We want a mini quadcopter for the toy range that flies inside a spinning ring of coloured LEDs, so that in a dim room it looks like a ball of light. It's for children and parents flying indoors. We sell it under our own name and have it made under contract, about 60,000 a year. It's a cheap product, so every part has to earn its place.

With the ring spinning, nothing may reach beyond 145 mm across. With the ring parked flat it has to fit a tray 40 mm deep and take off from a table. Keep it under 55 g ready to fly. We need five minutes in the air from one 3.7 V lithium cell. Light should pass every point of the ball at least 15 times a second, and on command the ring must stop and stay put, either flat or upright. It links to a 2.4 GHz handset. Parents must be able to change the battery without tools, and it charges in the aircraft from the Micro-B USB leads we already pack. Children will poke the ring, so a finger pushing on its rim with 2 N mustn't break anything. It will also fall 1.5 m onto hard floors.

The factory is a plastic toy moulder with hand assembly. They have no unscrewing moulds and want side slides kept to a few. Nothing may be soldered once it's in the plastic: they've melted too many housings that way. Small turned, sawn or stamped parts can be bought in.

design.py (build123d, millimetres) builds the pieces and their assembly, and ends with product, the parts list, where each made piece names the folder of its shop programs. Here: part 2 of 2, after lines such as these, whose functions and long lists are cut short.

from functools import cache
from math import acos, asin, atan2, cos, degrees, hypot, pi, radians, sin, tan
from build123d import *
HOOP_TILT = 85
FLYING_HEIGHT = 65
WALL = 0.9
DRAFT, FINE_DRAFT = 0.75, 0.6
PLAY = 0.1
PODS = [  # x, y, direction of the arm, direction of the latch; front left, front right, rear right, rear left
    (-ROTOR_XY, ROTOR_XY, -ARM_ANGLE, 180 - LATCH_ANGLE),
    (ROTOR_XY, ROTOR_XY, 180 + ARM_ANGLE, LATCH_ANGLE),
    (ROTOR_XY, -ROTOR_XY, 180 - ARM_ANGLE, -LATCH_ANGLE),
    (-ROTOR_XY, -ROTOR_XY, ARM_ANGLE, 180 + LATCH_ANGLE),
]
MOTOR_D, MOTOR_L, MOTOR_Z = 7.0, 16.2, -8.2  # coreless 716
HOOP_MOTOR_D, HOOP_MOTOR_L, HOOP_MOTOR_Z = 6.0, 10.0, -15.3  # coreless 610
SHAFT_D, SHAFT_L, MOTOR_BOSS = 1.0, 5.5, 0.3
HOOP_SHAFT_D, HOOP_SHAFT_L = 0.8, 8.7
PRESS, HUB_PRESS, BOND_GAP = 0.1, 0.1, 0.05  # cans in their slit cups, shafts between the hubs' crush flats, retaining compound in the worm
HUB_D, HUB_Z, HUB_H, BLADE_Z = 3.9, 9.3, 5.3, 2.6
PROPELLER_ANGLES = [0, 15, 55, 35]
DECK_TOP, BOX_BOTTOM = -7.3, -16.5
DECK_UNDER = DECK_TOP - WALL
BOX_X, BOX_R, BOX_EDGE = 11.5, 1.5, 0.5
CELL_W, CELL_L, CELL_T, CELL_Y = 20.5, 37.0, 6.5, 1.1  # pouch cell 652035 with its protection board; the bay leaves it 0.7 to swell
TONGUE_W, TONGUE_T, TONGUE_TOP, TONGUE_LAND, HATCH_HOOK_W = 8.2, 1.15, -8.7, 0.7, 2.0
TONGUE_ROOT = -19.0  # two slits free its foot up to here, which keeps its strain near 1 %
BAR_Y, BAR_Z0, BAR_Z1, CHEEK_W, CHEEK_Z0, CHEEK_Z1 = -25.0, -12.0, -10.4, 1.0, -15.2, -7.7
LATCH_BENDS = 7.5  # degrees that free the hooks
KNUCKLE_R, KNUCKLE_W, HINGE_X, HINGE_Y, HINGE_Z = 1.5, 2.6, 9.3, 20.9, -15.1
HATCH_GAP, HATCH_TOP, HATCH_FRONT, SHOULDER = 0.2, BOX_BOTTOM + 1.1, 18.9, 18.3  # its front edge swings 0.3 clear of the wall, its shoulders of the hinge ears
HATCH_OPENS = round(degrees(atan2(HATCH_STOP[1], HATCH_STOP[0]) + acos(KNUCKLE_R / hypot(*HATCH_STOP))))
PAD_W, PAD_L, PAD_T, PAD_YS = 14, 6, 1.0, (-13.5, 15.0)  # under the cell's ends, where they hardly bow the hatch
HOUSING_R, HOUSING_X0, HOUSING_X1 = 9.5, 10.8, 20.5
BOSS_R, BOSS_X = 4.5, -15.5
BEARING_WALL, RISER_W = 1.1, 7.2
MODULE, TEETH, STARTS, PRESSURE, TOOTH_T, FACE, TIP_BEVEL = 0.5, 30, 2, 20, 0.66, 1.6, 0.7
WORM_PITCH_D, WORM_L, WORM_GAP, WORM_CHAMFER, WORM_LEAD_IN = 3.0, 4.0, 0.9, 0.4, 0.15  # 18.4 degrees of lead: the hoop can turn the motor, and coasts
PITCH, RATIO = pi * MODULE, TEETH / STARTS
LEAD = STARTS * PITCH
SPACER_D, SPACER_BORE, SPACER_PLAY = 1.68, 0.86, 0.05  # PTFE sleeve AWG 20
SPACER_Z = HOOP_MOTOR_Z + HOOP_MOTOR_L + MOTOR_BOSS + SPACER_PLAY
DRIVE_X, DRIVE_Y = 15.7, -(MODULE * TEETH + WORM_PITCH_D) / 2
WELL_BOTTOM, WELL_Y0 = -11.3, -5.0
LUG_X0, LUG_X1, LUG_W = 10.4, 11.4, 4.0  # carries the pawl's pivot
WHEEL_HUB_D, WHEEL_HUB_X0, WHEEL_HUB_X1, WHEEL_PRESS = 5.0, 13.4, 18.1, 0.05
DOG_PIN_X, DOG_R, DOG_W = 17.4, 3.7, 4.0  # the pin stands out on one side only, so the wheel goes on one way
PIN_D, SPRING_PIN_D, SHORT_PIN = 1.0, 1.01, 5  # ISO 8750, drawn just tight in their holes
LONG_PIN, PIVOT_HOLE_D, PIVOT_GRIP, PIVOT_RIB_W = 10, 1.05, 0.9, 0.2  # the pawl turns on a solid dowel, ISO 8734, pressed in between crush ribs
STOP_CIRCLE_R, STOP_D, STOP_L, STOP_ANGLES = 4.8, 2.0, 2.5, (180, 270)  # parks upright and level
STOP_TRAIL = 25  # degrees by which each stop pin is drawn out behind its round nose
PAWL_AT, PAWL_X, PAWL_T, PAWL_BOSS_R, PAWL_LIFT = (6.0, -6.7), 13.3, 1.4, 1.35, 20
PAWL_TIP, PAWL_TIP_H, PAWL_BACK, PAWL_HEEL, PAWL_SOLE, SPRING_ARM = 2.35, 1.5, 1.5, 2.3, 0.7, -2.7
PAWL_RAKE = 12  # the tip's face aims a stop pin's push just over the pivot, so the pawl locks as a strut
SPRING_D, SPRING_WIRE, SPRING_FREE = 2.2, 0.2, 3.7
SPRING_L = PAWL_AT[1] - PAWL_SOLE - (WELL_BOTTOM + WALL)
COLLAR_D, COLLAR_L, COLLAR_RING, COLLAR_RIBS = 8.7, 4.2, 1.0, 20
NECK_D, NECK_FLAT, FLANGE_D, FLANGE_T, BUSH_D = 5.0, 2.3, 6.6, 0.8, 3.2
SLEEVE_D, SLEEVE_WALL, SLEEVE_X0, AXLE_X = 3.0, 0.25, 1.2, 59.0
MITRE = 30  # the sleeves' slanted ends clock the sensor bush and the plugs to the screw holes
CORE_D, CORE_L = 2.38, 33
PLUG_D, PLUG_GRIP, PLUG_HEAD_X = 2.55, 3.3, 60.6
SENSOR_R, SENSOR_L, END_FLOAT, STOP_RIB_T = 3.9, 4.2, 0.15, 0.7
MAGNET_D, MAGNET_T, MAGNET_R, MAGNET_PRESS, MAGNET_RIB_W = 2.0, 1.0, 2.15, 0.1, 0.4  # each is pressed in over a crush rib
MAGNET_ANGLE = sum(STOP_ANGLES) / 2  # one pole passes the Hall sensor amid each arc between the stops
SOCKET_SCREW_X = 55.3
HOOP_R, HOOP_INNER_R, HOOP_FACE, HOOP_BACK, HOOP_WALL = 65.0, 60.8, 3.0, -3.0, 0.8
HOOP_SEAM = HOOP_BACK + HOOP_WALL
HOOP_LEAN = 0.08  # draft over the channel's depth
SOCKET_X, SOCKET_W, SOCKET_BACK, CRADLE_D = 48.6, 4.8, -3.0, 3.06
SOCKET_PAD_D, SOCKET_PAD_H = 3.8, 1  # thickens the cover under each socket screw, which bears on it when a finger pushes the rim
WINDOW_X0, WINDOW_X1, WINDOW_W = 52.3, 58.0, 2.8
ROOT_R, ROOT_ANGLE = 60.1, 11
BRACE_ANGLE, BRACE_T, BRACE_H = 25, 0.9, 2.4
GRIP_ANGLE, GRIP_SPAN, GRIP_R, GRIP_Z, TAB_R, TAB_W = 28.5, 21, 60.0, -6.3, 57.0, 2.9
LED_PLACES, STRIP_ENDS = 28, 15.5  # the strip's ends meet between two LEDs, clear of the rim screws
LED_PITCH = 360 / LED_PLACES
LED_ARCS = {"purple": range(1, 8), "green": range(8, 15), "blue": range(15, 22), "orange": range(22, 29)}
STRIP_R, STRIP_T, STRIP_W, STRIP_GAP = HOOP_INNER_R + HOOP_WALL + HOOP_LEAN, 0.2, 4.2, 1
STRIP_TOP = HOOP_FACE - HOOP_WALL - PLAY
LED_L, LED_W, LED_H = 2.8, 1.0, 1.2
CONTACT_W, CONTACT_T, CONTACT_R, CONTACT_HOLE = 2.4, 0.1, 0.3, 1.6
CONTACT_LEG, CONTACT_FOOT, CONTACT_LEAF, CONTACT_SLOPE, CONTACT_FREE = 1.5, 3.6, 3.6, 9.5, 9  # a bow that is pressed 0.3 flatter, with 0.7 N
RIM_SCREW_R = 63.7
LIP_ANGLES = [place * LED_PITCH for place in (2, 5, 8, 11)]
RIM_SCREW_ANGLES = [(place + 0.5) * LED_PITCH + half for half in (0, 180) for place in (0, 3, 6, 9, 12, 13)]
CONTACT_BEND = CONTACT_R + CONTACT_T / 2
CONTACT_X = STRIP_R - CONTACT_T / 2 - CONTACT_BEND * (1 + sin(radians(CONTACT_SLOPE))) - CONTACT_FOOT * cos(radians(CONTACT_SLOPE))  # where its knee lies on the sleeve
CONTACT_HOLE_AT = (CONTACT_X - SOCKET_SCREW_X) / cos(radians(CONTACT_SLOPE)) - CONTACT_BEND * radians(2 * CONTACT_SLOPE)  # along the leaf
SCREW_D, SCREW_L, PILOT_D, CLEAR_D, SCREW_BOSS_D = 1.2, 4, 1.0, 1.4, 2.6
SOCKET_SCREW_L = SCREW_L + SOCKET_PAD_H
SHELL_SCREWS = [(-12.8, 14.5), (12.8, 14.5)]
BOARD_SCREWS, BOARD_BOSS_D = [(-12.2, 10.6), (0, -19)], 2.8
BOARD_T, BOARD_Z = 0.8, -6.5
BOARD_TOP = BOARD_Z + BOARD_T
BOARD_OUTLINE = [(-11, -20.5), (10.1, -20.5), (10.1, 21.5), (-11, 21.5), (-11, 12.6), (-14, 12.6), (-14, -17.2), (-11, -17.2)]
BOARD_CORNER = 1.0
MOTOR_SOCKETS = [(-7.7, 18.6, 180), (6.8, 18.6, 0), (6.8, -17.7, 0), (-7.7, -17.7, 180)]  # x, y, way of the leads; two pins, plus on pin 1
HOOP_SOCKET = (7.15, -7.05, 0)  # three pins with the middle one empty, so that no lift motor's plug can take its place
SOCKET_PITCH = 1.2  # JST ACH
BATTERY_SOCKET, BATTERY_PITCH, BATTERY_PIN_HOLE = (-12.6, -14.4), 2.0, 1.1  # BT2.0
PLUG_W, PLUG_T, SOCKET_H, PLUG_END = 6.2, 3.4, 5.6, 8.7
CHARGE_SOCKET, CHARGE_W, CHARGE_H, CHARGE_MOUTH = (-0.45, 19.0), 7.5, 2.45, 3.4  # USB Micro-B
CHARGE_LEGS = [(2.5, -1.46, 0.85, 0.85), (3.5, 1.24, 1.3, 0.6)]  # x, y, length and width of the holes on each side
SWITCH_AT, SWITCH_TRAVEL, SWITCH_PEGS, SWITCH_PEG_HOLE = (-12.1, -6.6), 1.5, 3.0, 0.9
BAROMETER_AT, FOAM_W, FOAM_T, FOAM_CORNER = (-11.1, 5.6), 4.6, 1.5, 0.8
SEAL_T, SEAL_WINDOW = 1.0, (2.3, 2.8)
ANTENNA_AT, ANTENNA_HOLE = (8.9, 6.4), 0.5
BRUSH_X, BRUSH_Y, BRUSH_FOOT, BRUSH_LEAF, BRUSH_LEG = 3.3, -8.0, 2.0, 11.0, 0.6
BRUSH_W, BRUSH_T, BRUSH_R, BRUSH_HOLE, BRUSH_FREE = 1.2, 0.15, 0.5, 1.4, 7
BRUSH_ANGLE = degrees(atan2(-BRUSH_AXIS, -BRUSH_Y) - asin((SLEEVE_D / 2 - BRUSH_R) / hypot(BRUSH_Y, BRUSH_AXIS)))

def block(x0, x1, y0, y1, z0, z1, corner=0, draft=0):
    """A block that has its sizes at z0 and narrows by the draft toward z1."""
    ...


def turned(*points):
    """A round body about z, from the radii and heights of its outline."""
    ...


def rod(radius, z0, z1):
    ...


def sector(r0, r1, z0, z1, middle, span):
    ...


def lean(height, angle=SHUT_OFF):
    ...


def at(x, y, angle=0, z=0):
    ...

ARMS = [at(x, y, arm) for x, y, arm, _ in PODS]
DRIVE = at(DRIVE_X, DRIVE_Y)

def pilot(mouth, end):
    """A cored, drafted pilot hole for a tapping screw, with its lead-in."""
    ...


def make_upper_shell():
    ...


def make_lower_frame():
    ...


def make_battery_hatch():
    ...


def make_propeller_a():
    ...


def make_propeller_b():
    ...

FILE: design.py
def motor_can(diameter, length, shaft_d):
    with BuildPart() as can:
        add(turned((diameter / 2 - 0.3, 0), (diameter / 2, 0.3), (diameter / 2, length - 0.4), (diameter / 2 - 0.4, length), (1.4, length), (1.4, length + MOTOR_BOSS)))
        add(rod(shaft_d / 2 + 0.02, 1, length + 1), mode=Mode.SUBTRACT)
    return can.part


def motor_shaft(diameter, tip, edge):
    with BuildPart() as shaft:
        add(rod(diameter / 2, 1.05, tip))
        fillet(shaft.edges().sort_by(Axis.Z)[-1], edge)
    return shaft.part


def make_lift_motor():
    return motor_can(MOTOR_D, MOTOR_L, SHAFT_D)


def make_lift_motor_shaft():
    return motor_shaft(SHAFT_D, MOTOR_L + SHAFT_L, 0.15)


def make_hoop_motor():
    return motor_can(HOOP_MOTOR_D, HOOP_MOTOR_L, HOOP_SHAFT_D)


def make_hoop_motor_shaft():
    return motor_shaft(HOOP_SHAFT_D, HOOP_MOTOR_L + HOOP_SHAFT_L, 0.3)


# ---------------------------------------------------------------- hoop drive

WORM_R, WORM_ROOT_R = WORM_PITCH_D / 2 + MODULE, WORM_PITCH_D / 2 - 1.25 * MODULE


def worm_gap(radius):
    return WORM_GAP + 2 * (radius - WORM_PITCH_D / 2) * tan(radians(PRESSURE))


@cache
def make_worm():
    """Two starts, right-handed; a groove passes +x at z = 0."""
    rim = WORM_R + 0.1
    with BuildPart() as groove:
        with BuildLine():
            Helix(LEAD, LEAD, WORM_PITCH_D / 2)
        with BuildSketch(Plane.XZ):
            Polygon((WORM_ROOT_R, -worm_gap(WORM_ROOT_R) / 2), (rim, -worm_gap(rim) / 2), (rim, worm_gap(rim) / 2), (WORM_ROOT_R, worm_gap(WORM_ROOT_R) / 2), align=None)
        sweep(is_frenet=True)
    end, bore = WORM_L / 2, (HOOP_SHAFT_D + BOND_GAP) / 2
    with BuildPart() as worm:
        add(Rot(0, 0, 45) * turned((WORM_R - WORM_CHAMFER, -end), (WORM_R, WORM_CHAMFER - end), (WORM_R, end - WORM_CHAMFER), (WORM_R - WORM_CHAMFER, end)))
        for step in range(-3, 2):
            add(Pos(0, 0, step * PITCH) * groove.part, mode=Mode.SUBTRACT)
        add(turned((bore + WORM_LEAD_IN, -end), (bore, WORM_LEAD_IN - end), (bore, end)), mode=Mode.SUBTRACT)
    return worm.part


def tooth_flank(reach):
    """Radius and half angle of an involute tooth, from the base circle over that share of the way to the tip."""
    pitch_r = MODULE * TEETH / 2
    base_r, tip_r = pitch_r * cos(radians(PRESSURE)), pitch_r + MODULE
    involute = lambda r: tan(acos(base_r / r)) - acos(base_r / r)
    radii = [base_r + (tip_r - base_r) * reach * share for share in (0, 0.15, 0.4, 0.7, 1)]
    return [(r, TOOTH_T / 2 / pitch_r + involute(pitch_r) - involute(r)) for r in radii]


@cache
def make_worm_wheel():
    """The teeth are involute in the middle plane. Toward each face one flank falls away with the worm's lead and the other with the draft, so the mould opens straight."""
    root_r = MODULE * (TEETH / 2 - 1.25)
    lead, draft = (slope * FACE / (MODULE * TEETH) for slope in (LEAD / (pi * WORM_PITCH_D), tan(radians(DRAFT))))  # radians, from the middle to a face
    z0, z1, pin, bore = WHEEL_HUB_X0 - DRIVE_X, WHEEL_HUB_X1 - DRIVE_X, DOG_PIN_X - DRIVE_X, (SLEEVE_D - WHEEL_PRESS) / 2
    with BuildPart() as tooth:
        for side, reach, reliefs in ((-1, TIP_BEVEL, (lead, draft)), (0, 1, (0, 0)), (1, TIP_BEVEL, (draft, lead))):
            left, right = ([(hand * r * sin(a - relief), r * cos(a - relief)) for r, a in tooth_flank(reach)] for hand, relief in zip((-1, 1), reliefs))
            with BuildSketch(Plane.XY.offset(side * FACE / 2)):
                with BuildLine():
                    Spline(*left)
                    Line(left[-1], right[-1])
                    Spline(*right[::-1])
                    Polyline(right[0], (right[0][0], root_r - 0.1), (left[0][0], root_r - 0.1), left[0])
                make_face()
        loft(ruled=True)
    with BuildPart() as wheel:
        Cylinder(root_r, FACE)
        with PolarLocations(0, TEETH):
            add(tooth.part)
        add(turned((WHEEL_HUB_D / 2 - 0.04, z0), (WHEEL_HUB_D / 2, -FACE / 2), (WHEEL_HUB_D / 2, FACE / 2), (WHEEL_HUB_D / 2 - 0.04, z1)))
        add(block(-DOG_W / 2, DOG_W / 2, 0, DOG_R, FACE / 2, z1, draft=1))
        with BuildSketch(Plane.XY.offset(-FACE / 2)):
            for angle in STOP_ANGLES:
                with BuildLine(mode=Mode.PRIVATE) as trail:
                    CenterArc((0, 0), STOP_CIRCLE_R, angle - STOP_TRAIL, STOP_TRAIL)
                SlotArc(trail.edge(), STOP_D)
        extrude(amount=-STOP_L)
        add(turned((bore, z0), (bore, z1 - 0.3), (bore + 0.3, z1)), mode=Mode.SUBTRACT)
        # Slot that seats on the cross pin
        add(block(-SPRING_PIN_D / 2, SPRING_PIN_D / 2, 0, DOG_R + 1, pin - SPRING_PIN_D / 2, z1), mode=Mode.SUBTRACT)
    return wheel.part


@cache
def make_pawl():
    """Pivot at the origin; the tip stands in the path of the stop pins, the heel on the frame, the arm on the spring."""
    face = lambda height: STOP_D / 2 / cos(radians(PAWL_RAKE)) + lean(height + PAWL_AT[1] + STOP_CIRCLE_R, PAWL_RAKE) - PAWL_AT[0]
    with BuildPart() as pawl:
        with BuildSketch() as outline:
            Polygon(
                (SPRING_ARM - 1.2, -PAWL_SOLE), (SPRING_ARM - 0.35, -PAWL_SOLE), (SPRING_ARM - 0.35, -PAWL_SOLE - 0.6), (SPRING_ARM + 0.35, -PAWL_SOLE - 0.6), (SPRING_ARM + 0.35, -PAWL_SOLE),
                (PAWL_HEEL, -PAWL_SOLE), (PAWL_HEEL, 0.4), (0, PAWL_BACK), (face(PAWL_TIP), PAWL_TIP), (face(PAWL_TIP - PAWL_TIP_H), PAWL_TIP - PAWL_TIP_H),
                align=None,
            )
        extrude(amount=PAWL_T / 2, both=True)
        add(rod(PAWL_BOSS_R, LUG_X1 + 0.2 - PAWL_X, PAWL_T / 2))
        Hole(PIN_D / 2 + 0.075)
    return pawl.part


def tube(outside, bore, length):
    with BuildPart() as part:
        with BuildSketch():
            Circle(outside / 2)
            Circle(bore / 2, mode=Mode.SUBTRACT)
        extrude(amount=length)
    return part.part


def make_pawl_spring():
    return tube(SPRING_D, SPRING_D - 2 * SPRING_WIRE, SPRING_L)


def make_thrust_spacer():
    """Sets the worm's height, keeps the compound from the motor's bush, and passes the running thrust to that bush's face."""
    return tube(SPACER_D, SPACER_BORE, -WORM_L / 2 - SPACER_Z)


NECK_L = BEARING_WALL + 2 * PLAY


@cache
def make_collar():
    """Ribbed cap and plain bush of the axle; the flat on its neck keeps it from turning."""
    r, back = COLLAR_D / 2, -NECK_L - FLANGE_T
    with BuildPart() as collar:
        add(turned((FLANGE_D / 2, back), (FLANGE_D / 2, -NECK_L), (NECK_D / 2, -NECK_L), (NECK_D / 2, 0), (r, 0), (r, COLLAR_RING), (r - 0.1, COLLAR_RING), (r - 0.15, COLLAR_L - 0.4), (r - 0.55, COLLAR_L)))
        with BuildSketch(Plane.XY.offset(COLLAR_RING + 0.3)):
            with PolarLocations(r, COLLAR_RIBS):
                Circle(0.45)
        extrude(amount=COLLAR_L, mode=Mode.SUBTRACT)
        add(block(-r, r, -r, -NECK_FLAT, -NECK_L, 0), mode=Mode.SUBTRACT)
        add(turned((BUSH_D / 2 + 0.3, back), (BUSH_D / 2, back + 0.3), (BUSH_D / 2, 1), (BUSH_D / 2 + 0.2, 1.2), (BUSH_D / 2 + 0.25, COLLAR_L)), mode=Mode.SUBTRACT)
    return collar.part


def mitre(x):
    """The plane in which a sleeve is cut off."""
    return Plane((x, 0, 0), x_dir=(0, 0, 1), z_dir=(cos(radians(MITRE)), -sin(radians(MITRE)), 0))


def mitred(radius, x0, x1):
    """A rod along x between two such planes."""
    with BuildPart() as part:
        add(Plane.YZ * rod(radius, x0 - 2 * radius, x1 + 2 * radius))
        split(bisect_by=mitre(x0), keep=Keep.TOP)
        split(bisect_by=mitre(x1), keep=Keep.BOTTOM)
    return part.part


def make_axle_core():
    with BuildPart() as core:
        Cylinder(CORE_D / 2, CORE_L)
        chamfer(core.edges().filter_by(GeomType.CIRCLE), 0.2)
    return core.part


MAGNETS = [Rot(angle, 0, 0) * Pos(0, MAGNET_R, 0) * Rot(-90, 0, 0) for angle in (MAGNET_ANGLE, MAGNET_ANGLE + 180)]


@cache
def make_sensor_bush():
    """Keeps the sleeves apart and clocks them, carries the two magnets, and runs between the shell's stop ribs."""
    r, end, seat = SENSOR_R, SENSOR_L / 2, (SLEEVE_D - WHEEL_PRESS) / 2
    crush_rib = block(-end, end, -MAGNET_RIB_W / 2, MAGNET_RIB_W / 2, -PLAY, MAGNET_PRESS / 2)
    with BuildPart() as bush:
        add(Plane.YZ * turned((r - 0.3, -end), (r, 0.3 - end), (r, end - 0.3), (r - 0.3, end)))
        with PolarLocations(0, 2):
            add(mitred(seat, SLEEVE_X0, SENSOR_L), mode=Mode.SUBTRACT)
            add(Plane.YZ * turned((seat - 0.1, end - 0.3), (seat + 0.2, end)), mode=Mode.SUBTRACT)
        add(Plane.YZ * rod(SLEEVE_D / 2 - SLEEVE_WALL, -end, end), mode=Mode.SUBTRACT)
        with Locations(*MAGNETS):
            add(block(-MAGNET_D / 2, end, -MAGNET_D / 2 - 0.02, MAGNET_D / 2 + 0.02, -PLAY, MAGNET_T - MAGNET_PRESS / 2) - crush_rib, mode=Mode.SUBTRACT)
    return bush.part


def make_encoder_magnet():
    with BuildPart() as magnet:
        Cylinder(MAGNET_D / 2, MAGNET_T, align=(Align.CENTER, Align.CENTER, Align.MIN))
        chamfer(magnet.edges().filter_by(GeomType.CIRCLE), 0.15)
    return magnet.part

def make_axle_plug():
    """Fills a sleeve's end, for the socket screw to bite in; its slanted shoulder brings the pilot under the sleeve's hole."""
    r, head = PLUG_D / 2, PLUG_HEAD_X - SOCKET_SCREW_X
    with BuildPart() as plug:
        add(Plane.YZ * turned((SLEEVE_D / 2, 0), (SLEEVE_D / 2, head - 0.3), (SLEEVE_D / 2 - 0.3, head)))
        split(bisect_by=mitre(AXLE_X - SOCKET_SCREW_X), keep=Keep.TOP)
        add(Plane.YZ * turned((r - 0.3, -PLUG_GRIP), (r, 0.5 - PLUG_GRIP), (r, head - 0.5)))
        Hole(PILOT_D / 2)
    return plug.part


def sleeve(pins):
    with BuildPart() as part:
        add(mitred(SLEEVE_D / 2, SLEEVE_X0, AXLE_X))
        add(Plane.YZ * rod(SLEEVE_D / 2 - SLEEVE_WALL, 0, HOOP_R), mode=Mode.SUBTRACT)
        with Locations((SOCKET_SCREW_X, 0)):
            Cylinder(SCREW_D / 2 + 0.05, SLEEVE_D, align=(Align.CENTER, Align.CENTER, Align.MAX), mode=Mode.SUBTRACT)
        for x in pins:
            with Locations((x, 0)):
                Hole(PIN_D / 2)
    return part.part


def make_left_sleeve():
    return sleeve([])


def make_right_sleeve():
    """The pin's hole lies on the neutral axis for blows on the hoop's edge."""
    return sleeve([DOG_PIN_X])


# ---------------------------------------------------------------- hoop


def cradle():
    return Plane.YZ * rod(CRADLE_D / 2, SOCKET_X - 1, STRIP_R + STRIP_T)


def contact_groove():
    return block(CONTACT_X - CONTACT_LEAF - 0.5, STRIP_R, -CONTACT_W / 2 - PLAY, CONTACT_W / 2 + PLAY, HOOP_SEAM, 0, draft=-DRAFT)


def rim_screw_places():
    return [Rot(0, 0, angle) * Pos(RIM_SCREW_R, 0, 0) for angle in RIM_SCREW_ANGLES]


@cache
def make_hoop_channel():
    floor = HOOP_FACE - HOOP_WALL
    inner, outer = HOOP_INNER_R + HOOP_WALL, HOOP_R - HOOP_WALL
    brace_r = HOOP_INNER_R + HOOP_WALL / 2
    brace_end = (brace_r * cos(radians(BRACE_ANGLE)), brace_r * sin(radians(BRACE_ANGLE)))
    with BuildPart() as mount:
        # Braced socket, on a thicker stretch of the inner wall
        with BuildSketch():
            with BuildLine():
                ThreePointArc(brace_end, (SOCKET_X + BRACE_T / 2, 0), (brace_end[0], -brace_end[1]))
                offset(amount=BRACE_T / 2)
            make_face()
        extrude(amount=BRACE_H)
        add(rod(brace_r, 0, BRACE_H), mode=Mode.INTERSECT)
        socket = block(SOCKET_X - PLAY, brace_r, -SOCKET_W / 2, SOCKET_W / 2, 0, HOOP_FACE, draft=DRAFT)
        add(socket.fillet(0.6, socket.edges().filter_by(Axis.X).group_by(Axis.Z)[-1]))
        add(sector(ROOT_R, brace_r, HOOP_SEAM, HOOP_FACE - 0.4, 0, 2 * ROOT_ANGLE))
        add(block(WINDOW_X0, WINDOW_X1, -WINDOW_W / 2, WINDOW_W / 2, HOOP_FACE, 0, draft=DRAFT), mode=Mode.SUBTRACT)
    with BuildPart() as channel:
        with BuildSketch(Plane.XZ.rotated((0, 0, 90))) as section:
            Polygon(
                (HOOP_INNER_R + HOOP_LEAN / 2, HOOP_SEAM), (inner, HOOP_SEAM), (inner + HOOP_LEAN, floor), (outer - HOOP_LEAN, floor), (outer, HOOP_SEAM),
                (HOOP_R, HOOP_SEAM), (HOOP_R - HOOP_LEAN, HOOP_FACE), (HOOP_INNER_R + HOOP_LEAN / 2, HOOP_FACE), (HOOP_INNER_R, 0),
                align=None,
            )
            fillet(section.vertices().group_by(Axis.Y)[-1], 0.7)
        revolve(axis=Axis.Z)
        with PolarLocations(0, 2):
            add(mount.part)
            add(cradle(), mode=Mode.SUBTRACT)
            add(block(SOCKET_X, STRIP_R + STRIP_T, -SOCKET_W / 2 - PLAY, SOCKET_W / 2 + PLAY, HOOP_BACK, 0), mode=Mode.SUBTRACT)
        with Locations(*rim_screw_places()):
            add(turned((SCREW_D - 0.05, HOOP_SEAM), (SCREW_D, floor + PLAY)))
            add(pilot(HOOP_SEAM, floor), mode=Mode.SUBTRACT)
        # The strip's ends butt against a key, beside a hole in the face
        with Locations(Rot(0, 0, STRIP_ENDS * LED_PITCH)):
            add(block(inner - PLAY, inner + 0.45, -0.48, 0.48, floor + PLAY, HOOP_SEAM, draft=DRAFT))
            add(Pos(inner + 1.3, 0, 0) * rod(0.7, floor - PLAY, HOOP_FACE), mode=Mode.SUBTRACT)
    return channel.part


@cache
def make_hoop_cover():
    with BuildPart() as end:
        # Cap of a socket
        with BuildSketch(Plane.YZ.offset(SOCKET_X + 1)) as section:
            with Locations((0, -0.03)):
                Rectangle(SOCKET_W, -SOCKET_BACK - 0.03, align=(Align.CENTER, Align.MAX))
            fillet(section.vertices().group_by(Axis.Y)[0], 1.2)
        extrude(amount=HOOP_INNER_R + HOOP_WALL - PLAY - SOCKET_X - 1)
        add(at(SOCKET_SCREW_X, 0) * turned((SOCKET_PAD_D / 2 + 0.05, HOOP_SEAM - PLAY), (SOCKET_PAD_D / 2, SOCKET_BACK - SOCKET_PAD_H)))
        add(cradle(), mode=Mode.SUBTRACT)
        add(contact_groove(), mode=Mode.SUBTRACT)
        with Locations((SOCKET_SCREW_X, 0)):
            Hole(CLEAR_D / 2)
        # Finger grip with its tab
        add(sector(GRIP_R, HOOP_INNER_R + 0.3, HOOP_BACK, HOOP_SEAM - PLAY, GRIP_ANGLE, GRIP_SPAN))
        with BuildSketch(Plane.XZ.rotated((0, 0, GRIP_ANGLE - GRIP_SPAN / 2))):
            Polygon((GRIP_R, HOOP_BACK), (GRIP_R + 0.05, GRIP_Z), (GRIP_R + HOOP_WALL, GRIP_Z), (GRIP_R + HOOP_WALL + 0.05, HOOP_BACK), align=None)
        revolve(axis=Axis.Z, revolution_arc=GRIP_SPAN)
        add(Rot(0, 0, GRIP_ANGLE) * block(TAB_R, GRIP_R + 0.3, -TAB_W / 2, TAB_W / 2, HOOP_SEAM - PLAY, HOOP_BACK - 0.4))
    with BuildPart() as cover:
        with BuildSketch(Plane.XZ.rotated((0, 0, 90))) as section:
            Polygon((HOOP_INNER_R, HOOP_BACK), (HOOP_R, HOOP_BACK), (HOOP_R, HOOP_SEAM), (HOOP_INNER_R, HOOP_SEAM), align=None)
            chamfer(section.vertices().group_by(Axis.Y)[0].sort_by(Axis.X)[-1], 0.15)
        revolve(axis=Axis.Z)
        with PolarLocations(0, 2):
            add(end.part)
        # Lips that centre the cover in the channel
        lip = HOOP_R - HOOP_WALL - PLAY
        with PolarLocations(0, 2):
            for angle in LIP_ANGLES:
                add(sector(lip - 0.7, lip, HOOP_SEAM, HOOP_SEAM + 0.6, angle, LED_PITCH))
        with Locations(*rim_screw_places()):
            add(rod(CLEAR_D / 2, HOOP_BACK, HOOP_SEAM), mode=Mode.SUBTRACT)
    return cover.part


def make_led_strip():
    with BuildPart() as strip:
        add(sector(STRIP_R, STRIP_R + STRIP_T, STRIP_TOP - STRIP_W, STRIP_TOP, STRIP_ENDS * LED_PITCH + 180, 360 - STRIP_GAP))
    return strip.part


def make_led():
    with BuildPart() as led:
        Box(LED_W, LED_L, LED_H, align=(Align.MIN, Align.CENTER, Align.MAX))
        chamfer(led.edges().filter_by(Axis.Z).group_by(Axis.X)[-1], 0.3)
    return led.part


# ---------------------------------------------------------------- electrics

BRUSH_HOLE_Y = BRUSH_Y - BRUSH_FOOT - BRUSH_R - BRUSH_T / 2


def charge_legs(play):
    """The holes for the four legs of the USB socket's shell; with play, the legs."""
    with BuildSketch() as legs:
        for x, y, length, width in CHARGE_LEGS:
            with Locations((-x, y), (x, y)):
                if length > width:
                    SlotOverall(length - play, width - play, rotation=90)
                else:
                    Circle((width - play) / 2)
    return legs.sketch


def make_control_board():
    sx, sy = BATTERY_SOCKET
    holes = [(x, y, CLEAR_D) for x, y in BOARD_SCREWS] + [(side * BRUSH_X, BRUSH_HOLE_Y, BRUSH_HOLE) for side in (1, -1)] + [(*ANTENNA_AT, ANTENNA_HOLE)]
    holes += [(sx, sy + side * BATTERY_PITCH / 2, BATTERY_PIN_HOLE) for side in (1, -1)]
    holes += [(SWITCH_AT[0], SWITCH_AT[1] + side * SWITCH_PEGS / 2, SWITCH_PEG_HOLE) for side in (1, -1)]
    with BuildPart() as board:
        with BuildSketch() as outline:
            Polygon(*BOARD_OUTLINE, align=None)
            fillet(outline.vertices(), BOARD_CORNER)
            for x, y, diameter in holes:
                with Locations((x, y)):
                    Circle(diameter / 2, mode=Mode.SUBTRACT)
            with Locations(CHARGE_SOCKET):
                add(charge_legs(0), mode=Mode.SUBTRACT)
        extrude(amount=BOARD_T)
    return board.part


def leaf_spring(width, thickness, radius, leg, heel, foot, knee, leaf):
    """A strip along +y: a leg, the heel's bend, a foot on z = 0 that ends at the origin, the knee's bend, and a leaf that rises."""
    mid = radius + thickness / 2
    with BuildPart() as part:
        with BuildSketch(Plane.YZ):
            with BuildLine():
                sole = Line((-foot, thickness / 2), (0, thickness / 2))
                for start, heading, angle, length in ((sole @ 0, (-1, 0), heel, leg), (sole @ 1, (1, 0), knee, leaf)):
                    bend = JernArc(start, heading, mid, angle)
                    Line(bend @ 1, bend @ 1 + (bend % 1) * length)
            trace(line_width=thickness)
        extrude(amount=width / 2, both=True)
    return part.part


def make_brush():
    """Its leg goes through the board, its foot lies on it, and its leaf presses up on the sleeve."""
    return leaf_spring(BRUSH_W, BRUSH_T, BRUSH_R, BRUSH_LEG, 90, BRUSH_FOOT, BRUSH_ANGLE, BRUSH_LEAF)


def make_strip_contact():
    """Its leg is soldered to the LED strip on the bench; the hoop cover presses its knee on the sleeve, and the socket screw passes through its leaf."""
    knee = radians(2 * CONTACT_SLOPE)
    with BuildPart() as contact:
        add(leaf_spring(CONTACT_W, CONTACT_T, CONTACT_R, CONTACT_LEG, 90 + CONTACT_SLOPE, CONTACT_FOOT, 2 * CONTACT_SLOPE, CONTACT_LEAF))
        with Locations(Pos(0, CONTACT_BEND * sin(knee), CONTACT_T / 2 + CONTACT_BEND * (1 - cos(knee))) * Rot(2 * CONTACT_SLOPE, 0, 0) * Pos(0, CONTACT_HOLE_AT, 0)):
            Cylinder(CONTACT_HOLE / 2, 4 * CONTACT_T, mode=Mode.SUBTRACT)
    return contact.part


def ach_socket(pins):
    """JST ACH header; the plug drops in from above and its leads leave toward +x. Pin 1 lies toward -y."""
    row = (pins - 1) * SOCKET_PITCH / 2
    with BuildPart() as socket:
        add(block(-2.0, 2.3, -row - 1.5, row + 1.5, 0, 1.4))
        add(block(-1.4, 1.9, -row - 0.9, row + 0.9, 0.2, 1.4), mode=Mode.SUBTRACT)
        add(block(0, 2.3, -row - 0.4, row + 0.4, 0.5, 1.4), mode=Mode.SUBTRACT)
    return socket.part


def ach_plug(pins):
    row = (pins - 1) * SOCKET_PITCH / 2
    with BuildPart() as plug:
        add(block(-1.41, 1.91, -row - 0.91, row + 0.91, 0.2, 1.45))
        add(block(0, 2.8, -row - 0.35, row + 0.35, 0.55, 1.45))
    return plug.part


def make_motor_socket():
    return ach_socket(2)


def make_motor_plug():
    return ach_plug(2)


def make_hoop_motor_socket():
    return ach_socket(3)


def make_hoop_motor_plug():
    return ach_plug(3)


def plug_nose(grip):
    """Two cut corners key the plug."""
    with BuildPart() as nose:
        with BuildSketch(Plane.XY.offset(-1.2)) as section:
            Rectangle(PLUG_T - 1 + 2 * grip, PLUG_W - 1 + 2 * grip)
            chamfer(section.vertices().group_by(Axis.X)[0], 0.6)
        extrude(amount=1.2 - SOCKET_H)
    return nose.part


def make_battery_socket():
    """BT2.0 socket, two 1 mm pins at 2.0 mm, hanging under the board."""
    with BuildPart() as socket:
        add(block(-PLUG_T / 2, PLUG_T / 2, -PLUG_W / 2, PLUG_W / 2, 0, -SOCKET_H, 0.4))
        add(plug_nose(0), mode=Mode.SUBTRACT)
    return socket.part


def make_battery_plug():
    """A moulded boot covers the joints and takes the fingers; the leads leave it sideways."""
    with BuildPart() as plug:
        add(plug_nose(0.01))
        add(block(-PLUG_T / 2, PLUG_T / 2, -PLUG_W / 2, PLUG_W / 2, -SOCKET_H, -PLUG_END, 0.4))
    return plug.part


def make_charge_socket():
    """USB Micro-B receptacle, mouth 6.9 x 1.85 toward +y, with four legs through the board."""
    half = CHARGE_W / 2
    with BuildPart() as socket:
        add(block(-half, half, -1.9, CHARGE_MOUTH - 0.3, 0, CHARGE_H))
        add(block(-half - 0.25, half + 0.25, CHARGE_MOUTH - 0.3, CHARGE_MOUTH, -0.25, CHARGE_H + 0.25))
        extrude(charge_legs(0.3), amount=-BOARD_T)
        with BuildSketch(Plane.XZ.offset(-CHARGE_MOUTH)) as mouth:
            with Locations((0, CHARGE_H / 2)):
                Rectangle(6.9, 1.85)
            chamfer(mouth.vertices().group_by(Axis.Y)[0], 0.75)
            with Locations((0, CHARGE_H / 2 + 0.3)):
                Rectangle(5.0, 0.6, mode=Mode.SUBTRACT)
        extrude(amount=3.5, mode=Mode.SUBTRACT)
    return socket.part


def make_power_switch():
    with BuildPart() as switch:
        add(block(-1.3, 1.3, -3.35, 3.35, 0, 1.5))
        add(block(-0.9, 0.3, -1.55 - SWITCH_TRAVEL / 2, 1.55 + SWITCH_TRAVEL / 2, 0.25, 1.25), mode=Mode.SUBTRACT)
        add(block(-1.3, 0, -0.75 - SWITCH_TRAVEL / 2, 0.75 + SWITCH_TRAVEL / 2, 0.25, 1.25), mode=Mode.SUBTRACT)
    return switch.part


def make_power_switch_knob():
    with BuildPart() as knob:
        add(block(-0.85, 0.25, -1.55, 1.55, 0.3, 1.2))
        add(block(-3.9, 0, -0.65, 0.65, 0.3, 1.2))
    return knob.part


def make_battery():
    with BuildPart() as cell:
        Box(CELL_W, CELL_L, CELL_T, align=(Align.CENTER, Align.CENTER, Align.MAX))
        fillet(cell.edges(), 1.2)
    return cell.part


def foam_pad(width, length, thickness):
    with BuildPart() as pad:
        with BuildSketch():
            RectangleRounded(width, length, FOAM_CORNER)
        extrude(amount=thickness)
    return pad.part


def make_battery_pad():
    return foam_pad(PAD_W, PAD_L, PAD_T)


def make_barometer_foam():
    return foam_pad(FOAM_W, FOAM_W, FOAM_T)


def make_barometer_seal():
    with BuildPart() as seal:
        add(foam_pad(FOAM_W, FOAM_W, SEAL_T))
        add(block(-SEAL_WINDOW[0] / 2, SEAL_WINDOW[0] / 2, -SEAL_WINDOW[1] / 2, SEAL_WINDOW[1] / 2, 0, SEAL_T), mode=Mode.SUBTRACT)
    return seal.part


def make_screw(length=SCREW_L):
    with BuildPart() as screw:
        add(turned((0.1, -length), (SCREW_D / 2, 0.96 - length), (SCREW_D / 2, 0), (1.15, 0), (1.15, 0.58), (0.75, 1)))
        with BuildSketch(Plane.XY.offset(1)):
            Rectangle(1.3, 0.3)
            Rectangle(0.3, 1.3)
        extrude(amount=-0.5, mode=Mode.SUBTRACT)
    return screw.part


def spring_pin(length):
    with BuildPart() as pin:
        Cylinder(SPRING_PIN_D / 2, length, align=(Align.CENTER, Align.CENTER, Align.MIN))
        chamfer(pin.edges().filter_by(GeomType.CIRCLE), 0.1)
        Hole(PIN_D / 4)
    return pin.part


def make_hinge_pin():
    return spring_pin(SHORT_PIN)


def make_cross_pin():
    return spring_pin(SHORT_PIN)


def make_pawl_pivot():
    with BuildPart() as dowel:
        Cylinder(PIN_D / 2, LONG_PIN, align=(Align.CENTER, Align.CENTER, Align.MIN))
        chamfer(dowel.edges().filter_by(GeomType.CIRCLE), 0.1)
    return dowel.part


# ---------------------------------------------------------------- assembly

if __name__ == "__main__":
    craft = Pos(0, 0, FLYING_HEIGHT)
    hoop = craft * Rot(HOOP_TILT, 0, 0)
    along_axle, flip, half_turn = Plane.YZ.location, Rot(180, 0, 0), Rot(0, 0, 180)
    rotors = [craft * at(x, y) for x, y, _, _ in PODS]
    hubs = [rotor * at(0, 0, angle, HUB_Z) for rotor, angle in zip(rotors, PROPELLER_ANGLES)]
    sockets = [craft * at(x, y, angle, BOARD_TOP) for x, y, angle in MOTOR_SOCKETS]
    hoop_socket = craft * at(*HOOP_SOCKET, BOARD_TOP)
    leds = {colour: [hoop * Rot(0, 0, k * LED_PITCH) * Pos(STRIP_R + STRIP_T, 0, STRIP_TOP) for k in places] for colour, places in LED_ARCS.items()}
    lift_motor, lift_shaft, collar, brush = make_lift_motor(), make_lift_motor_shaft(), make_collar(), make_brush()
    axle_plug, magnet, contact, pad = make_axle_plug(), make_encoder_magnet(), make_strip_contact(), make_battery_pad()
    ends = [hoop * half_turn, hoop]
    on_sleeve = Pos(CONTACT_X, 0, -SLEEVE_D / 2) * Rot(0, 0, -90) * flip * Rot(-CONTACT_SLOPE, 0, 0)
    screw, hinge_pin, led, socket, plug = make_screw(), make_hinge_pin(), make_led(), make_motor_socket(), make_motor_plug()
    socket_screw = make_screw(SOCKET_SCREW_L)

    assembly = Compound(children=[
        craft * make_lower_frame(),  # Lower frame-1
        craft * make_upper_shell(),  # Upper shell-1
        craft * make_battery_hatch(),  # Battery hatch-1
        *[rotor * Pos(0, 0, MOTOR_Z) * lift_motor for rotor in rotors],  # Lift motor
        *[rotor * Pos(0, 0, MOTOR_Z) * lift_shaft for rotor in rotors],  # Lift motor shaft
        *[hub * make_propeller_a() for hub in hubs[0::2]],  # Propeller A
        *[hub * make_propeller_b() for hub in hubs[1::2]],  # Propeller B
        craft * DRIVE * Pos(0, 0, HOOP_MOTOR_Z) * make_hoop_motor(),  # Hoop motor-1
        craft * DRIVE * Pos(0, 0, HOOP_MOTOR_Z) * make_hoop_motor_shaft(),  # Hoop motor shaft-1
        craft * DRIVE * Pos(0, 0, SPACER_Z) * make_thrust_spacer(),  # Thrust spacer-1
        craft * DRIVE * Rot(0, 0, 90 + RATIO * (HOOP_TILT - 90)) * make_worm(),  # Worm-1
        hoop * Pos(DRIVE_X, 0, 0) * along_axle * make_worm_wheel(),  # Worm wheel-1
        hoop * Pos(DOG_PIN_X, 0, -SLEEVE_D / 2) * make_cross_pin(),  # Cross pin-1
        craft * Pos(PAWL_X, *PAWL_AT) * along_axle * make_pawl(),  # Pawl-1
        craft * Pos(HOUSING_X1 - PLAY - LONG_PIN, *PAWL_AT) * along_axle * make_pawl_pivot(),  # Pawl pivot-1
        craft * Pos(PAWL_X, PAWL_AT[0] + SPRING_ARM, WELL_BOTTOM + WALL) * make_pawl_spring(),  # Pawl spring-1
        craft * Pos(BOSS_X - PLAY, 0, 0) * half_turn * along_axle * collar,  # Collar-1
        craft * Pos(HOUSING_X1 + PLAY, 0, 0) * along_axle * collar,  # Collar-2
        hoop * along_axle * make_axle_core(),  # Axle core-1
        hoop * make_sensor_bush(),  # Sensor bush-1
        *[hoop * place * magnet for place in MAGNETS],  # Encoder magnet
        hoop * half_turn * make_left_sleeve(),  # Left sleeve-1
        hoop * make_right_sleeve(),  # Right sleeve-1
        *[end * Pos(SOCKET_SCREW_X, 0, 0) * axle_plug for end in ends],  # Axle plug
        hoop * make_hoop_channel(),  # Hoop channel-1
        hoop * make_hoop_cover(),  # Hoop cover-1
        hoop * make_led_strip(),  # LED strip-1
        *[end * on_sleeve * contact for end in ends],  # Strip contact
        *[place * led for place in leds["purple"]],  # Purple LED
        *[place * led for place in leds["green"]],  # Green LED
        *[place * led for place in leds["blue"]],  # Blue LED
        *[place * led for place in leds["orange"]],  # Orange LED
        *[hoop * place * Pos(0, 0, HOOP_BACK) * flip * screw for place in rim_screw_places()],  # Rim screw
        *[hoop * Pos(side * SOCKET_SCREW_X, 0, SOCKET_BACK - SOCKET_PAD_H) * flip * socket_screw for side in (-1, 1)],  # Socket screw
        *[craft * Pos(x, y, DECK_UNDER) * flip * screw for x, y in SHELL_SCREWS],  # Shell screw
        *[craft * Pos(x, y, BOARD_TOP) * screw for x, y in BOARD_SCREWS],  # Board screw
        *[craft * Pos(x, HINGE_Y, HINGE_Z) * along_axle * hinge_pin for x in (PLAY - BOX_X, BOX_X - PLAY - SHORT_PIN)],  # Hinge pin
        craft * Pos(0, 0, BOARD_Z) * make_control_board(),  # Control board-1
        *[craft * Pos(side * BRUSH_X, BRUSH_Y, BOARD_TOP) * brush for side in (-1, 1)],  # Brush
        *[place * socket for place in sockets],  # Motor socket
        *[place * plug for place in sockets],  # Motor plug
        hoop_socket * make_hoop_motor_socket(),  # Hoop motor socket-1
        hoop_socket * make_hoop_motor_plug(),  # Hoop motor plug-1
        craft * Pos(*BATTERY_SOCKET, BOARD_Z) * make_battery_socket(),  # Battery socket-1
        craft * Pos(*BATTERY_SOCKET, BOARD_Z) * make_battery_plug(),  # Battery plug-1
        craft * Pos(*CHARGE_SOCKET, BOARD_TOP) * make_charge_socket(),  # Charge socket-1
        craft * Pos(*SWITCH_AT, BOARD_TOP) * make_power_switch(),  # Power switch-1
        craft * Pos(*SWITCH_AT, BOARD_TOP) * Pos(0, SWITCH_TRAVEL / 2, 0) * make_power_switch_knob(),  # Power switch knob-1
        craft * Pos(*BAROMETER_AT, BOARD_TOP) * make_barometer_seal(),  # Barometer seal-1
        craft * Pos(*BAROMETER_AT, BOARD_TOP + SEAL_T) * make_barometer_foam(),  # Barometer foam-1
        craft * Pos(0, CELL_Y, DECK_UNDER) * make_battery(),  # Battery-1
        *[craft * Pos(0, y, HATCH_TOP) * pad for y in PAD_YS],  # Battery pad
    ])

    def world(place, x=0, y=0, z=0):
        return [round(v, 2) for v in (place * Pos(x, y, z)).position]

    def way(place, x, y, z):
        return [round(v, 3) for v in (place * Pos(x, y, z)).position - place.position]

    def copies(name, count):
        return [f"{name}-{k + 1}" for k in range(count)]

    def lead(d, finish, body, *stations):
        """A wire through stations of place, point and direction."""
        return {"d": d, "finish": finish, "through": [[body, world(place, *point), way(place, *heading)] for place, point, heading in stations]}

    def moulded(folder, material, finish):
        return {"folder": folder, "material": material, "finish": finish}

    # Supply rails and what hangs on them
    # VBAT 3.7 V, 3.7 A hovering and 8 A peak: the cell through its protection board, which also reads its thermistor, two 24 AWG wires and the BT2.0 plug to J1.
    #   Lift motors 1 to 4, 1.9 A each at full throttle: low-side MOSFETs Q1 to Q4, two-pin ACH plugs J3 to J6, two 28 AWG leads through each arm.
    #     All four have VBAT on pin 1 and the drain on pin 2. Motors 1 and 3 are the clockwise kind (red plus, blue minus), 2 and 4 the anticlockwise (white plus, black minus).
    #     Each pair of leads is cut to reach only its own socket.
    #   Hoop motor, 0.12 A running and 0.6 A stalled: H-bridge Q6 to Q9, pins 1 and 3 of the three-pin ACH plug J7, two 32 AWG leads through the gear well.
    #   LED strip, 0.17 A: VBAT, resettable fuse F1, left brush, left sleeve, strip contact, strip, strip contact, right sleeve, right brush, MOSFET Q5.
    # VBUS 5 V, 0.3 A: the USB lead through the Micro-B socket J2 to the charger U5, which lights D6 until the cell is full. The processor senses VBUS and keeps the motors off while it is there.
    # 3 V, 35 mA: VBAT through the slide switch and regulator U4; radio processor U1, motion sensor U2, barometer U3, and the Hall sensor U6 under the axle's magnets.
    # With the switch off, pull-downs hold all the drivers off. The transmitter stops the motors; the aircraft has no stop button.
    cables = []
    wire = 0.55
    for arm_place, socket_place, colours in zip(ARMS, sockets, 2 * [("red", "blue"), ("white", "black")]):
        pod = craft * arm_place
        hand = 1 if way(pod, 0, 1, 0)[1] * way(socket_place, 0, 1, 0)[1] < 0 else -1
        for side, colour in zip((hand, -hand), colours):
            v = side * 0.32
            cables.append(lead(
                wire, f"{colour} plastic", "frame",
                (pod, (0.1, v, MOTOR_Z), (0, 0, -1)), (pod, (2.15, v, MOTOR_Z - 2.05), (1, 0, 0)), (pod, (4.2, v, MOTOR_Z), (0, 0, 1)),
                (pod, (4.2, v, -5.7), (0, 0, 1)), (pod, (6.3, v, -3.6), (1, 0, 0)), (pod, (11.0, v, -4.0), (1, 0, -0.15)),
                (socket_place, (2.8, -hand * side * SOCKET_PITCH / 2, 1.0), (-1, 0, 0)),
            ))
    for side, colour in ((1, "black"), (-1, "white")):
        drive, v, low = craft * DRIVE, side * 0.25, HOOP_MOTOR_Z - 1.3
        cables.append(lead(
            0.4, f"{colour} plastic", "frame",
            (drive, (v, 0.6, HOOP_MOTOR_Z), (0, 0, -1)), (drive, (v, 1.9, low), (0, 1, 0)), (drive, (v, 3.0, low), (0, 1, 0)), (drive, (v, 4.3, HOOP_MOTOR_Z), (0, 0, 1)),
            (drive, (v, 4.4, -10.6), (0, 0.05, 1)), (drive, (-1.7 + v, 4.7, -7.7 + v), (-1, 0, 1)), (drive, (-3.8, 4.0 + v, -5.7), (-1, -0.55, 0.6)),
            (hoop_socket, (2.8, side * SOCKET_PITCH, 1.0), (-1, -0.5, 0)),
        ))
    # The cell's leads cross behind its stop, and are long enough to lay it outside the bay before the plug is drawn
    plug_place, cell_end = craft * Pos(*BATTERY_SOCKET, BOARD_Z), CELL_Y - CELL_L / 2
    for colour, x, z in (("red", 7.4, -13.7), ("black", 8.6, -14.8)):
        cables.append(lead(
            0.9, f"{colour} plastic", "frame",
            (craft, (x, cell_end, z + 1.3), (-0.6, -1, -0.4)), (craft, (x - 4.5, cell_end - 2.2, z), (-1, 0, 0)), (craft, (-6, cell_end - 1.8, z), (-1, 0.1, 0)),
            (craft, (-10, cell_end - 1.1, z), (-1, 0.2, 0)), (plug_place, (0.4, -PLUG_W / 2, z - BOARD_Z), (-1, 0.8, 0)),
        ))
    cables.append(lead(  # quarter-wave antenna
        0.5, "grey plastic", "frame",
        (craft, (*ANTENNA_AT, BOARD_TOP), (0, 0, 1)), (craft, (ANTENNA_AT[0], ANTENNA_AT[1] + 1, 0), (0, 0.3, 1)), (craft, (5, 12.5, 2.8), (-1, 0.3, 0)), (craft, (-11, 12.5, 2.2), (-1, 0, -0.1)),
    ))

    lift_unit = "coreless brushed motor 716, 3.7 V 1.9 A, 0.58 ohm, 55000 rpm free, with leads and suppression ring, in clockwise and anticlockwise pairs"
    hoop_unit = "coreless brushed motor 610, 3.7 V 0.23 A, 6.5 ohm, 36000 rpm free, with leads and suppression ring"
    switch_unit = "slide switch MSK-12C02 with 2.5 mm lever, SPDT 0.05 A"
    strip_unit = "flexible LED strip 4 mm, 3.7 V 0.6 W, 28 side-view LEDs with resistors"
    screw_size = {"bought": f"TAPPING {SCREW_D}x{SCREW_L}"}
    led_copies = [name for colour, places in LED_ARCS.items() for name in copies(f"{colour.title()} LED", len(places))]
    sleeves, hoop_screws = ["Left sleeve-1", "Right sleeve-1"], copies("Rim screw", len(RIM_SCREW_ANGLES)) + copies("Socket screw", 2)
    magnets, contacts, pads = copies("Encoder magnet", 2), copies("Strip contact", 2), copies("Battery pad", 2)
    propellers = ["Propeller A-1", "Propeller B-1", "Propeller A-2", "Propeller B-2"]
    board_parts = copies("Motor socket", 4) + copies("Brush", 2) + ["Hoop motor socket-1", "Charge socket-1"]
    up, down, left, right = [0, 0, 1], [0, 0, -1], [-1, 0, 0], [1, 0, 0]
    lit_side, back_side = way(hoop, 0, 0, 1), way(hoop, 0, 0, -1)
    spring_foot = craft * Pos(PAWL_X, PAWL_AT[0] + SPRING_ARM, WELL_BOTTOM + WALL)

    product = {
        "name": "Mini quadcopter drone with a spinning LED hoop",
        "yearly": 60000,
        "pieces": {
            "Lower frame": moulded("lower_frame", "ABS", "white plastic"),
            "Upper shell": moulded("upper_shell", "ABS", "white plastic"),
            "Battery hatch": moulded("battery_hatch", "ABS", "white plastic"),
            "Propeller A": moulded("propeller_a", "PA6", "#2a2a2c plastic"),
            "Propeller B": moulded("propeller_b", "PA6", "#2a2a2c plastic"),
            "Worm": {"folder": "worm", "material": "brass C360", "finish": "brass"},
            "Worm wheel": moulded("worm_wheel", "acetal (POM)", "#e8e4d4 plastic"),
            "Pawl": moulded("pawl", "acetal (POM)", "black plastic"),
            "Pawl spring": {"folder": "pawl_spring", "material": "stainless steel 304", "finish": "stainless steel"},
            "Collar": moulded("collar", "acetal (POM)", "white plastic"),
            "Sensor bush": moulded("sensor_bush", "acetal (POM)", "black plastic"),
            "Axle plug": moulded("axle_plug", "PA6-GF30", "black plastic"),
            # The sleeves are hard-drawn tube under black nickel
            "Left sleeve": {"folder": "left_sleeve", "material": "stainless steel 304", "finish": "#1c1c1e blackened steel"},
            "Right sleeve": {"folder": "right_sleeve", "material": "stainless steel 304", "finish": "#1c1c1e blackened steel"},
            "Hoop channel": moulded("hoop_channel", "PP", "clear"),
            "Hoop cover": moulded("hoop_cover", "PP", "clear"),
            "Control board": {"folder": "control_board", "material": "FR4", "finish": "green"},
            "Brush": {"folder": "brush", "material": "phosphor bronze", "finish": "phosphor bronze", "flexible": True},
            "Strip contact": {"folder": "strip_contact", "material": "phosphor bronze", "finish": "phosphor bronze", "flexible": True},
            "Barometer seal": {"folder": "barometer_seal", "material": "foam", "finish": "black foam"},
            "Barometer foam": {"folder": "barometer_foam", "material": "foam", "finish": "black foam"},
            "Battery pad": {"folder": "battery_pad", "material": "foam", "finish": "black foam"},
            "Axle core": {"bought": f"pultruded glass-fibre rod 3/32 in x {CORE_L} mm", "finish": "#d8d8c0 plastic", "grams": 0.28},
            "Thrust spacer": {"bought": "PTFE sleeve AWG 20, cut to length", "material": "PTFE", "finish": "white plastic", "grams": 0.01},

            "Encoder magnet": {"bought": f"MAGNET {MAGNET_D:.0f}x{MAGNET_T:.0f}"},
            "Lift motor": {"bought": lift_unit, "material": "steel", "finish": "nickel", "grams": 2.7},
            "Lift motor shaft": {"bought": lift_unit, "material": "steel", "finish": "steel", "grams": 0.15},
            "Hoop motor": {"bought": hoop_unit, "material": "steel", "finish": "nickel", "grams": 1.1},
            "Hoop motor shaft": {"bought": hoop_unit, "material": "steel", "finish": "steel", "grams": 0.08},
            "Battery": {"bought": "lithium polymer cell 652035, 3.7 V 0.35 Ah 25C, with protection circuit and thermistor", "finish": "aluminium", "grams": 9.5},
            "LED strip": {"bought": strip_unit, "finish": "white plastic", "grams": 0.6, "flexible": True},
            **{
                f"{colour.title()} LED": {"bought": strip_unit, "finish": f"{shade} plastic", "grams": 0.006}
                for colour, shade in (("purple", "#e030e0"), ("green", "#50f030"), ("blue", "#2080ff"), ("orange", "#ff8010"))
            },
            "Power switch": {"bought": switch_unit, "finish": "steel", "grams": 0.08},
            "Power switch knob": {"bought": switch_unit, "finish": "black plastic", "grams": 0.01},
            "Motor socket": {"bought": "JST ACH header BM02B-ACHSS, 2 A", "finish": "#e8e0c8 plastic", "grams": 0.04},
            "Motor plug": {"bought": "JST ACH plug ACHR-02V-S, 2 A", "finish": "white plastic", "grams": 0.03},
            "Hoop motor socket": {"bought": "JST ACH header BM03B-ACHSS, 2 A", "finish": "#e8e0c8 plastic", "grams": 0.05},
            "Hoop motor plug": {"bought": "JST ACH plug ACHR-03V-S, 2 A", "finish": "white plastic", "grams": 0.04},
            "Battery socket": {"bought": "BT2.0 battery socket, 2 pins, 9 A", "material": "PA6", "finish": "white plastic", "grams": 0.25},
            "Battery plug": {"bought": "BT2.0 battery plug with moulded boot, 2 pins, 9 A", "material": "PA6", "finish": "white plastic", "grams": 0.25},
            "Charge socket": {"bought": "USB Micro-B socket Molex 105017-0001, 1.8 A, 10000 matings", "finish": "nickel", "grams": 0.25},
            **{
                name: {"bought": f"coiled spring pin ISO 8750 1 x {length} C, hardened", "material": "stainless steel 420", "finish": "stainless steel", "grams": 0.005 * length}
                for name, length in (("Cross pin", SHORT_PIN), ("Hinge pin", SHORT_PIN))
            },
            "Pawl pivot": {"bought": f"dowel pin ISO 8734 1 x {LONG_PIN} C1, hardened", "material": "stainless steel 420", "finish": "stainless steel", "grams": 0.06},
            "Rim screw": screw_size,
            "Socket screw": {"bought": f"TAPPING {SCREW_D}x{SOCKET_SCREW_L}"},
            "Shell screw": screw_size,
            "Board screw": screw_size,
        },
        "bodies": {
            "frame": [],
            "hoop": ["Axle core-1", "Sensor bush-1", "Worm wheel-1", "Cross pin-1", "Hoop channel-1", "Hoop cover-1", "LED strip-1"]
            + sleeves + copies("Axle plug", 2) + magnets + contacts + led_copies + hoop_screws,
            **{f"rotor {k + 1}": [f"Lift motor shaft-{k + 1}", propellers[k]] for k in range(4)},
            "worm": ["Hoop motor shaft-1", "Thrust spacer-1", "Worm-1"],
            "pawl": ["Pawl-1"],
            "hatch": ["Battery hatch-1"] + pads,
            "switch": ["Power switch knob-1"],
        },
        "joins": [
            ["Upper shell-1", "Lower frame-1", "snap"],
            *[[motor, "Lower frame-1", "press"] for motor in copies("Lift motor", 4) + ["Hoop motor-1"]],
            *[[propellers[k], f"Lift motor shaft-{k + 1}", "press"] for k in range(4)],
            ["Worm-1", "Hoop motor shaft-1", "glue"],
            *[[name, "Right sleeve-1", "press"] for name in ("Cross pin-1", "Worm wheel-1")],
            *[[name, "Sensor bush-1", "press"] for name in magnets + sleeves],
            *[[pin, "Lower frame-1", "press"] for pin in ("Pawl pivot-1", "Hinge pin-1", "Hinge pin-2")],
            *[[name, "Axle core-1", "glue"] for name in sleeves],
            *[[name, tube_name, "press"] for name, tube_name in zip(copies("Axle plug", 2), sleeves)],
            *[[name, "LED strip-1", "solder"] for name in led_copies + contacts],
            *[[name, "Control board-1", "solder"] for name in board_parts + ["Power switch-1", "Battery socket-1"]],
            # The plugs hold by their sprung contacts and small detents, and pull out by hand
            *[[f"Motor plug-{k}", f"Motor socket-{k}", "press"] for k in range(1, 5)],
            ["Hoop motor plug-1", "Hoop motor socket-1", "press"],
            ["Battery plug-1", "Battery socket-1", "press"],
            ["Barometer seal-1", "Control board-1", "glue"],
            ["Barometer foam-1", "Barometer seal-1", "glue"],
            *[[name, "Battery hatch-1", "glue"] for name in pads],
        ],
        "joints": [
            # Endless in its running direction, which is the negative one; to park, it creeps back at 30 rpm until a stop pin meets the pawl, and 30 mA hold it there
            {"name": "hoop", "type": "hinge", "on": "frame", "moves": "hoop", "at": world(craft), "axis": right},
            *[{"name": f"rotor {k + 1}", "type": "hinge", "on": "frame", "moves": f"rotor {k + 1}", "at": world(hubs[k]), "axis": up} for k in range(4)],
            {"name": "worm", "type": "hinge", "on": "frame", "moves": "worm", "at": world(craft * DRIVE), "axis": up},
            {"name": "pawl", "type": "hinge", "on": "frame", "moves": "pawl", "at": world(craft, PAWL_X, *PAWL_AT), "axis": right, "range": [0, PAWL_LIFT]},
            {
                "name": "hatch", "type": "hinge", "on": "frame", "moves": "hatch", "at": world(craft, 0, HINGE_Y, HINGE_Z), "axis": right,
                "range": [0, HATCH_OPENS], "after": {"latch": LATCH_BENDS}, "holds_by": ["Battery hatch-1", "Lower frame-1"],
            },
            {
                "name": "switch", "type": "slide", "on": "frame", "moves": "switch", "at": world(craft, *SWITCH_AT, BOARD_TOP), "axis": [0, -1, 0],
                "range": [0, SWITCH_TRAVEL], "holds_by": ["Power switch knob-1", "Power switch-1"],
            },
        ],
        "limbs": [{
            "name": "latch", "of": "Battery hatch-1", "box": [[-TONGUE_W / 2 - PLAY, BAR_Y, BOX_BOTTOM - PLAY], [TONGUE_W / 2 + PLAY, TONGUE_ROOT - 0.3, DECK_TOP]],
            "at": world(craft, 0, TONGUE_ROOT - 0.3, (BOX_BOTTOM + HATCH_TOP) / 2), "axis": left, "range": [0, LATCH_BENDS],
        }],
        "stops": [
            {"joint": "pawl", "at": 0, "between": ["Pawl-1", "Lower frame-1"]},
            {"joint": "hatch", "at": HATCH_OPENS, "between": ["Battery hatch-1", "Lower frame-1"]},
        ],
        "couples": [{"follows": "hoop", "drive": "worm", "ratio": 1 / RATIO, "starts": STARTS, "between": ["Worm wheel-1", "Worm-1"]}],
        "followers": [{"joint": "pawl", "between": ["Pawl-1", "Worm wheel-1"], "toward": -1}],
        "springs": [{"copy": "Pawl spring-1", "from": ["frame", world(spring_foot)], "to": ["pawl", world(spring_foot, 0, 0, SPRING_L)]}],
        "drives": [
            # Hovering takes 0.75 mN m at 26000 rpm. The motors are wound for the sagging cell (0.08 ohm): full throttle is held to 33000 rpm,
            # 1.2 mN m and at least 1.5 times the weight on a fresh one, and gives 1.3 times at half charge.
            *[{"joint": f"rotor {k}", "by": [f"Lift motor-{k}", f"Lift motor shaft-{k}"], "rated": 0.001, "peak": 0.0012, "speed": 33000 * 6} for k in range(1, 5)],
            # The hoop's drive stands at its worm, which is greased with PTFE grease. At 15 to 1 and 75 % the hoop gets 2.2 mN m (5.6 stalled; dry, 1.7 and 4.3)
            # and needs 1 at 600 rpm. The motor then loses 0.1 W, and 0.35 W at its rating
            {"joint": "worm", "by": ["Hoop motor-1", "Hoop motor shaft-1"], "rated": 0.0002, "peak": 0.0005, "speed": 600 * RATIO * 6},
        ],
        "balances": True,
        "cables": cables,
        # The motors' leads are laid as each goes in
        "order": [
            {"put": ["Lower frame-1"]},
            *[{"put": [f"Lift motor-{k}", f"Lift motor shaft-{k}"], "from": up, "travel": 14} for k in range(1, 5)],
            {"put": ["Pawl spring-1"], "from": up, "travel": 15},
            {"put": ["Pawl-1"], "from": up, "travel": 12},
            {"put": ["Pawl pivot-1"], "from": right, "travel": 12},
            {"group": "board", "steps": [
                {"put": ["Control board-1"]},
                {"put": board_parts + ["Barometer seal-1"], "from": up, "travel": 8},
                {"put": ["Barometer foam-1"], "from": up, "travel": 8},
                {"put": ["Power switch-1", "Power switch knob-1"], "from": up, "travel": 8},
                {"put": ["Battery socket-1"], "from": down, "travel": 8},
            ]},
            {"put": ["@board"], "from": up, "travel": 25},
            {"put": copies("Board screw", 2), "from": up, "travel": 10},
            # At the bench the worm is slid dry down to the spacer, which lies on a 0.05 feeler, and a drop of wicking retaining compound goes in from the top
            {"group": "hoop motor", "steps": [
                {"put": ["Hoop motor-1", "Hoop motor shaft-1"]},
                {"put": ["Thrust spacer-1"], "from": up, "travel": 10},
                {"put": ["Worm-1"], "from": up, "travel": 8},
            ]},
            # One magnet shows its north pole outward, the other its south pole
            {"group": "bush", "steps": [{"put": ["Sensor bush-1"]}, {"put": magnets, "from": right, "travel": 5}]},
            {"group": "axle", "steps": [
                {"put": ["Right sleeve-1"]},
                {"put": ["Cross pin-1"], "from": lit_side, "travel": 8},
                {"put": ["Worm wheel-1"], "from": left, "travel": 22},
                {"put": ["Axle core-1"], "from": left, "travel": 20},
                {"put": ["@bush"], "from": left, "travel": 22},
                {"put": ["Left sleeve-1"], "from": left, "travel": 20},
                {"put": ["Axle plug-1"], "from": left, "travel": 10},
                {"put": ["Axle plug-2"], "from": right, "travel": 10},
                {"put": ["Collar-1"], "from": left, "travel": 52},
                {"put": ["Collar-2"], "from": right, "travel": 45},
            ]},
            # Motor and axle are laid in mesh in a fixture and lowered together; the sleeves come down square on the brushes
            {"group": "drive", "steps": [{"put": ["@axle"]}, {"put": ["@hoop motor"], "from": [0, -1, 0], "travel": 8}]},
            {"put": ["@drive"], "from": up, "travel": 25},
            {"put": copies("Motor plug", 4) + ["Hoop motor plug-1"], "from": up, "travel": 10},
            {"put": ["Upper shell-1"], "from": up, "travel": 25},
            {"put": copies("Shell screw", 2), "from": down, "travel": 12},
            {"put": ["Hoop channel-1"], "from": lit_side, "travel": 40},
            {"group": "strip", "steps": [{"put": ["LED strip-1"] + led_copies}, {"put": contacts, "from": back_side, "travel": 8}]},
            {"put": ["@strip"], "from": back_side, "travel": 40},
            {"put": ["Hoop cover-1"], "from": back_side, "travel": 40},
            {"put": hoop_screws, "from": back_side, "travel": 8},
            {"put": ["Battery plug-1"], "from": down, "travel": 12},
            {"put": ["Battery-1"], "from": down, "travel": 12},
            {"group": "hatch", "steps": [{"put": ["Battery hatch-1"]}, {"put": pads, "from": up, "travel": 5}]},
            {"put": ["@hatch"], "from": down, "travel": 12},
            {"put": ["Hinge pin-1"], "from": left, "travel": 8},
            {"put": ["Hinge pin-2"], "from": right, "travel": 8},
            {"put": propellers, "from": up, "travel": 8},
        ],
        "show": [
            {"light": True, "seconds": 0.5},
            {"move": {"rotor 1": -1440, "rotor 2": 1440, "rotor 3": -1440, "rotor 4": 1440}, "seconds": 1.5, "steady": True},
            {"move": {"rotor 1": -5040, "rotor 2": 5040, "rotor 3": -5040, "rotor 4": 5040, "worm": -720 * RATIO}, "seconds": 4, "steady": True},
        ],
        "spec": {"grams": 49, "volts": 3.7, "watts": 14, "run_hours": 0.085},
    }
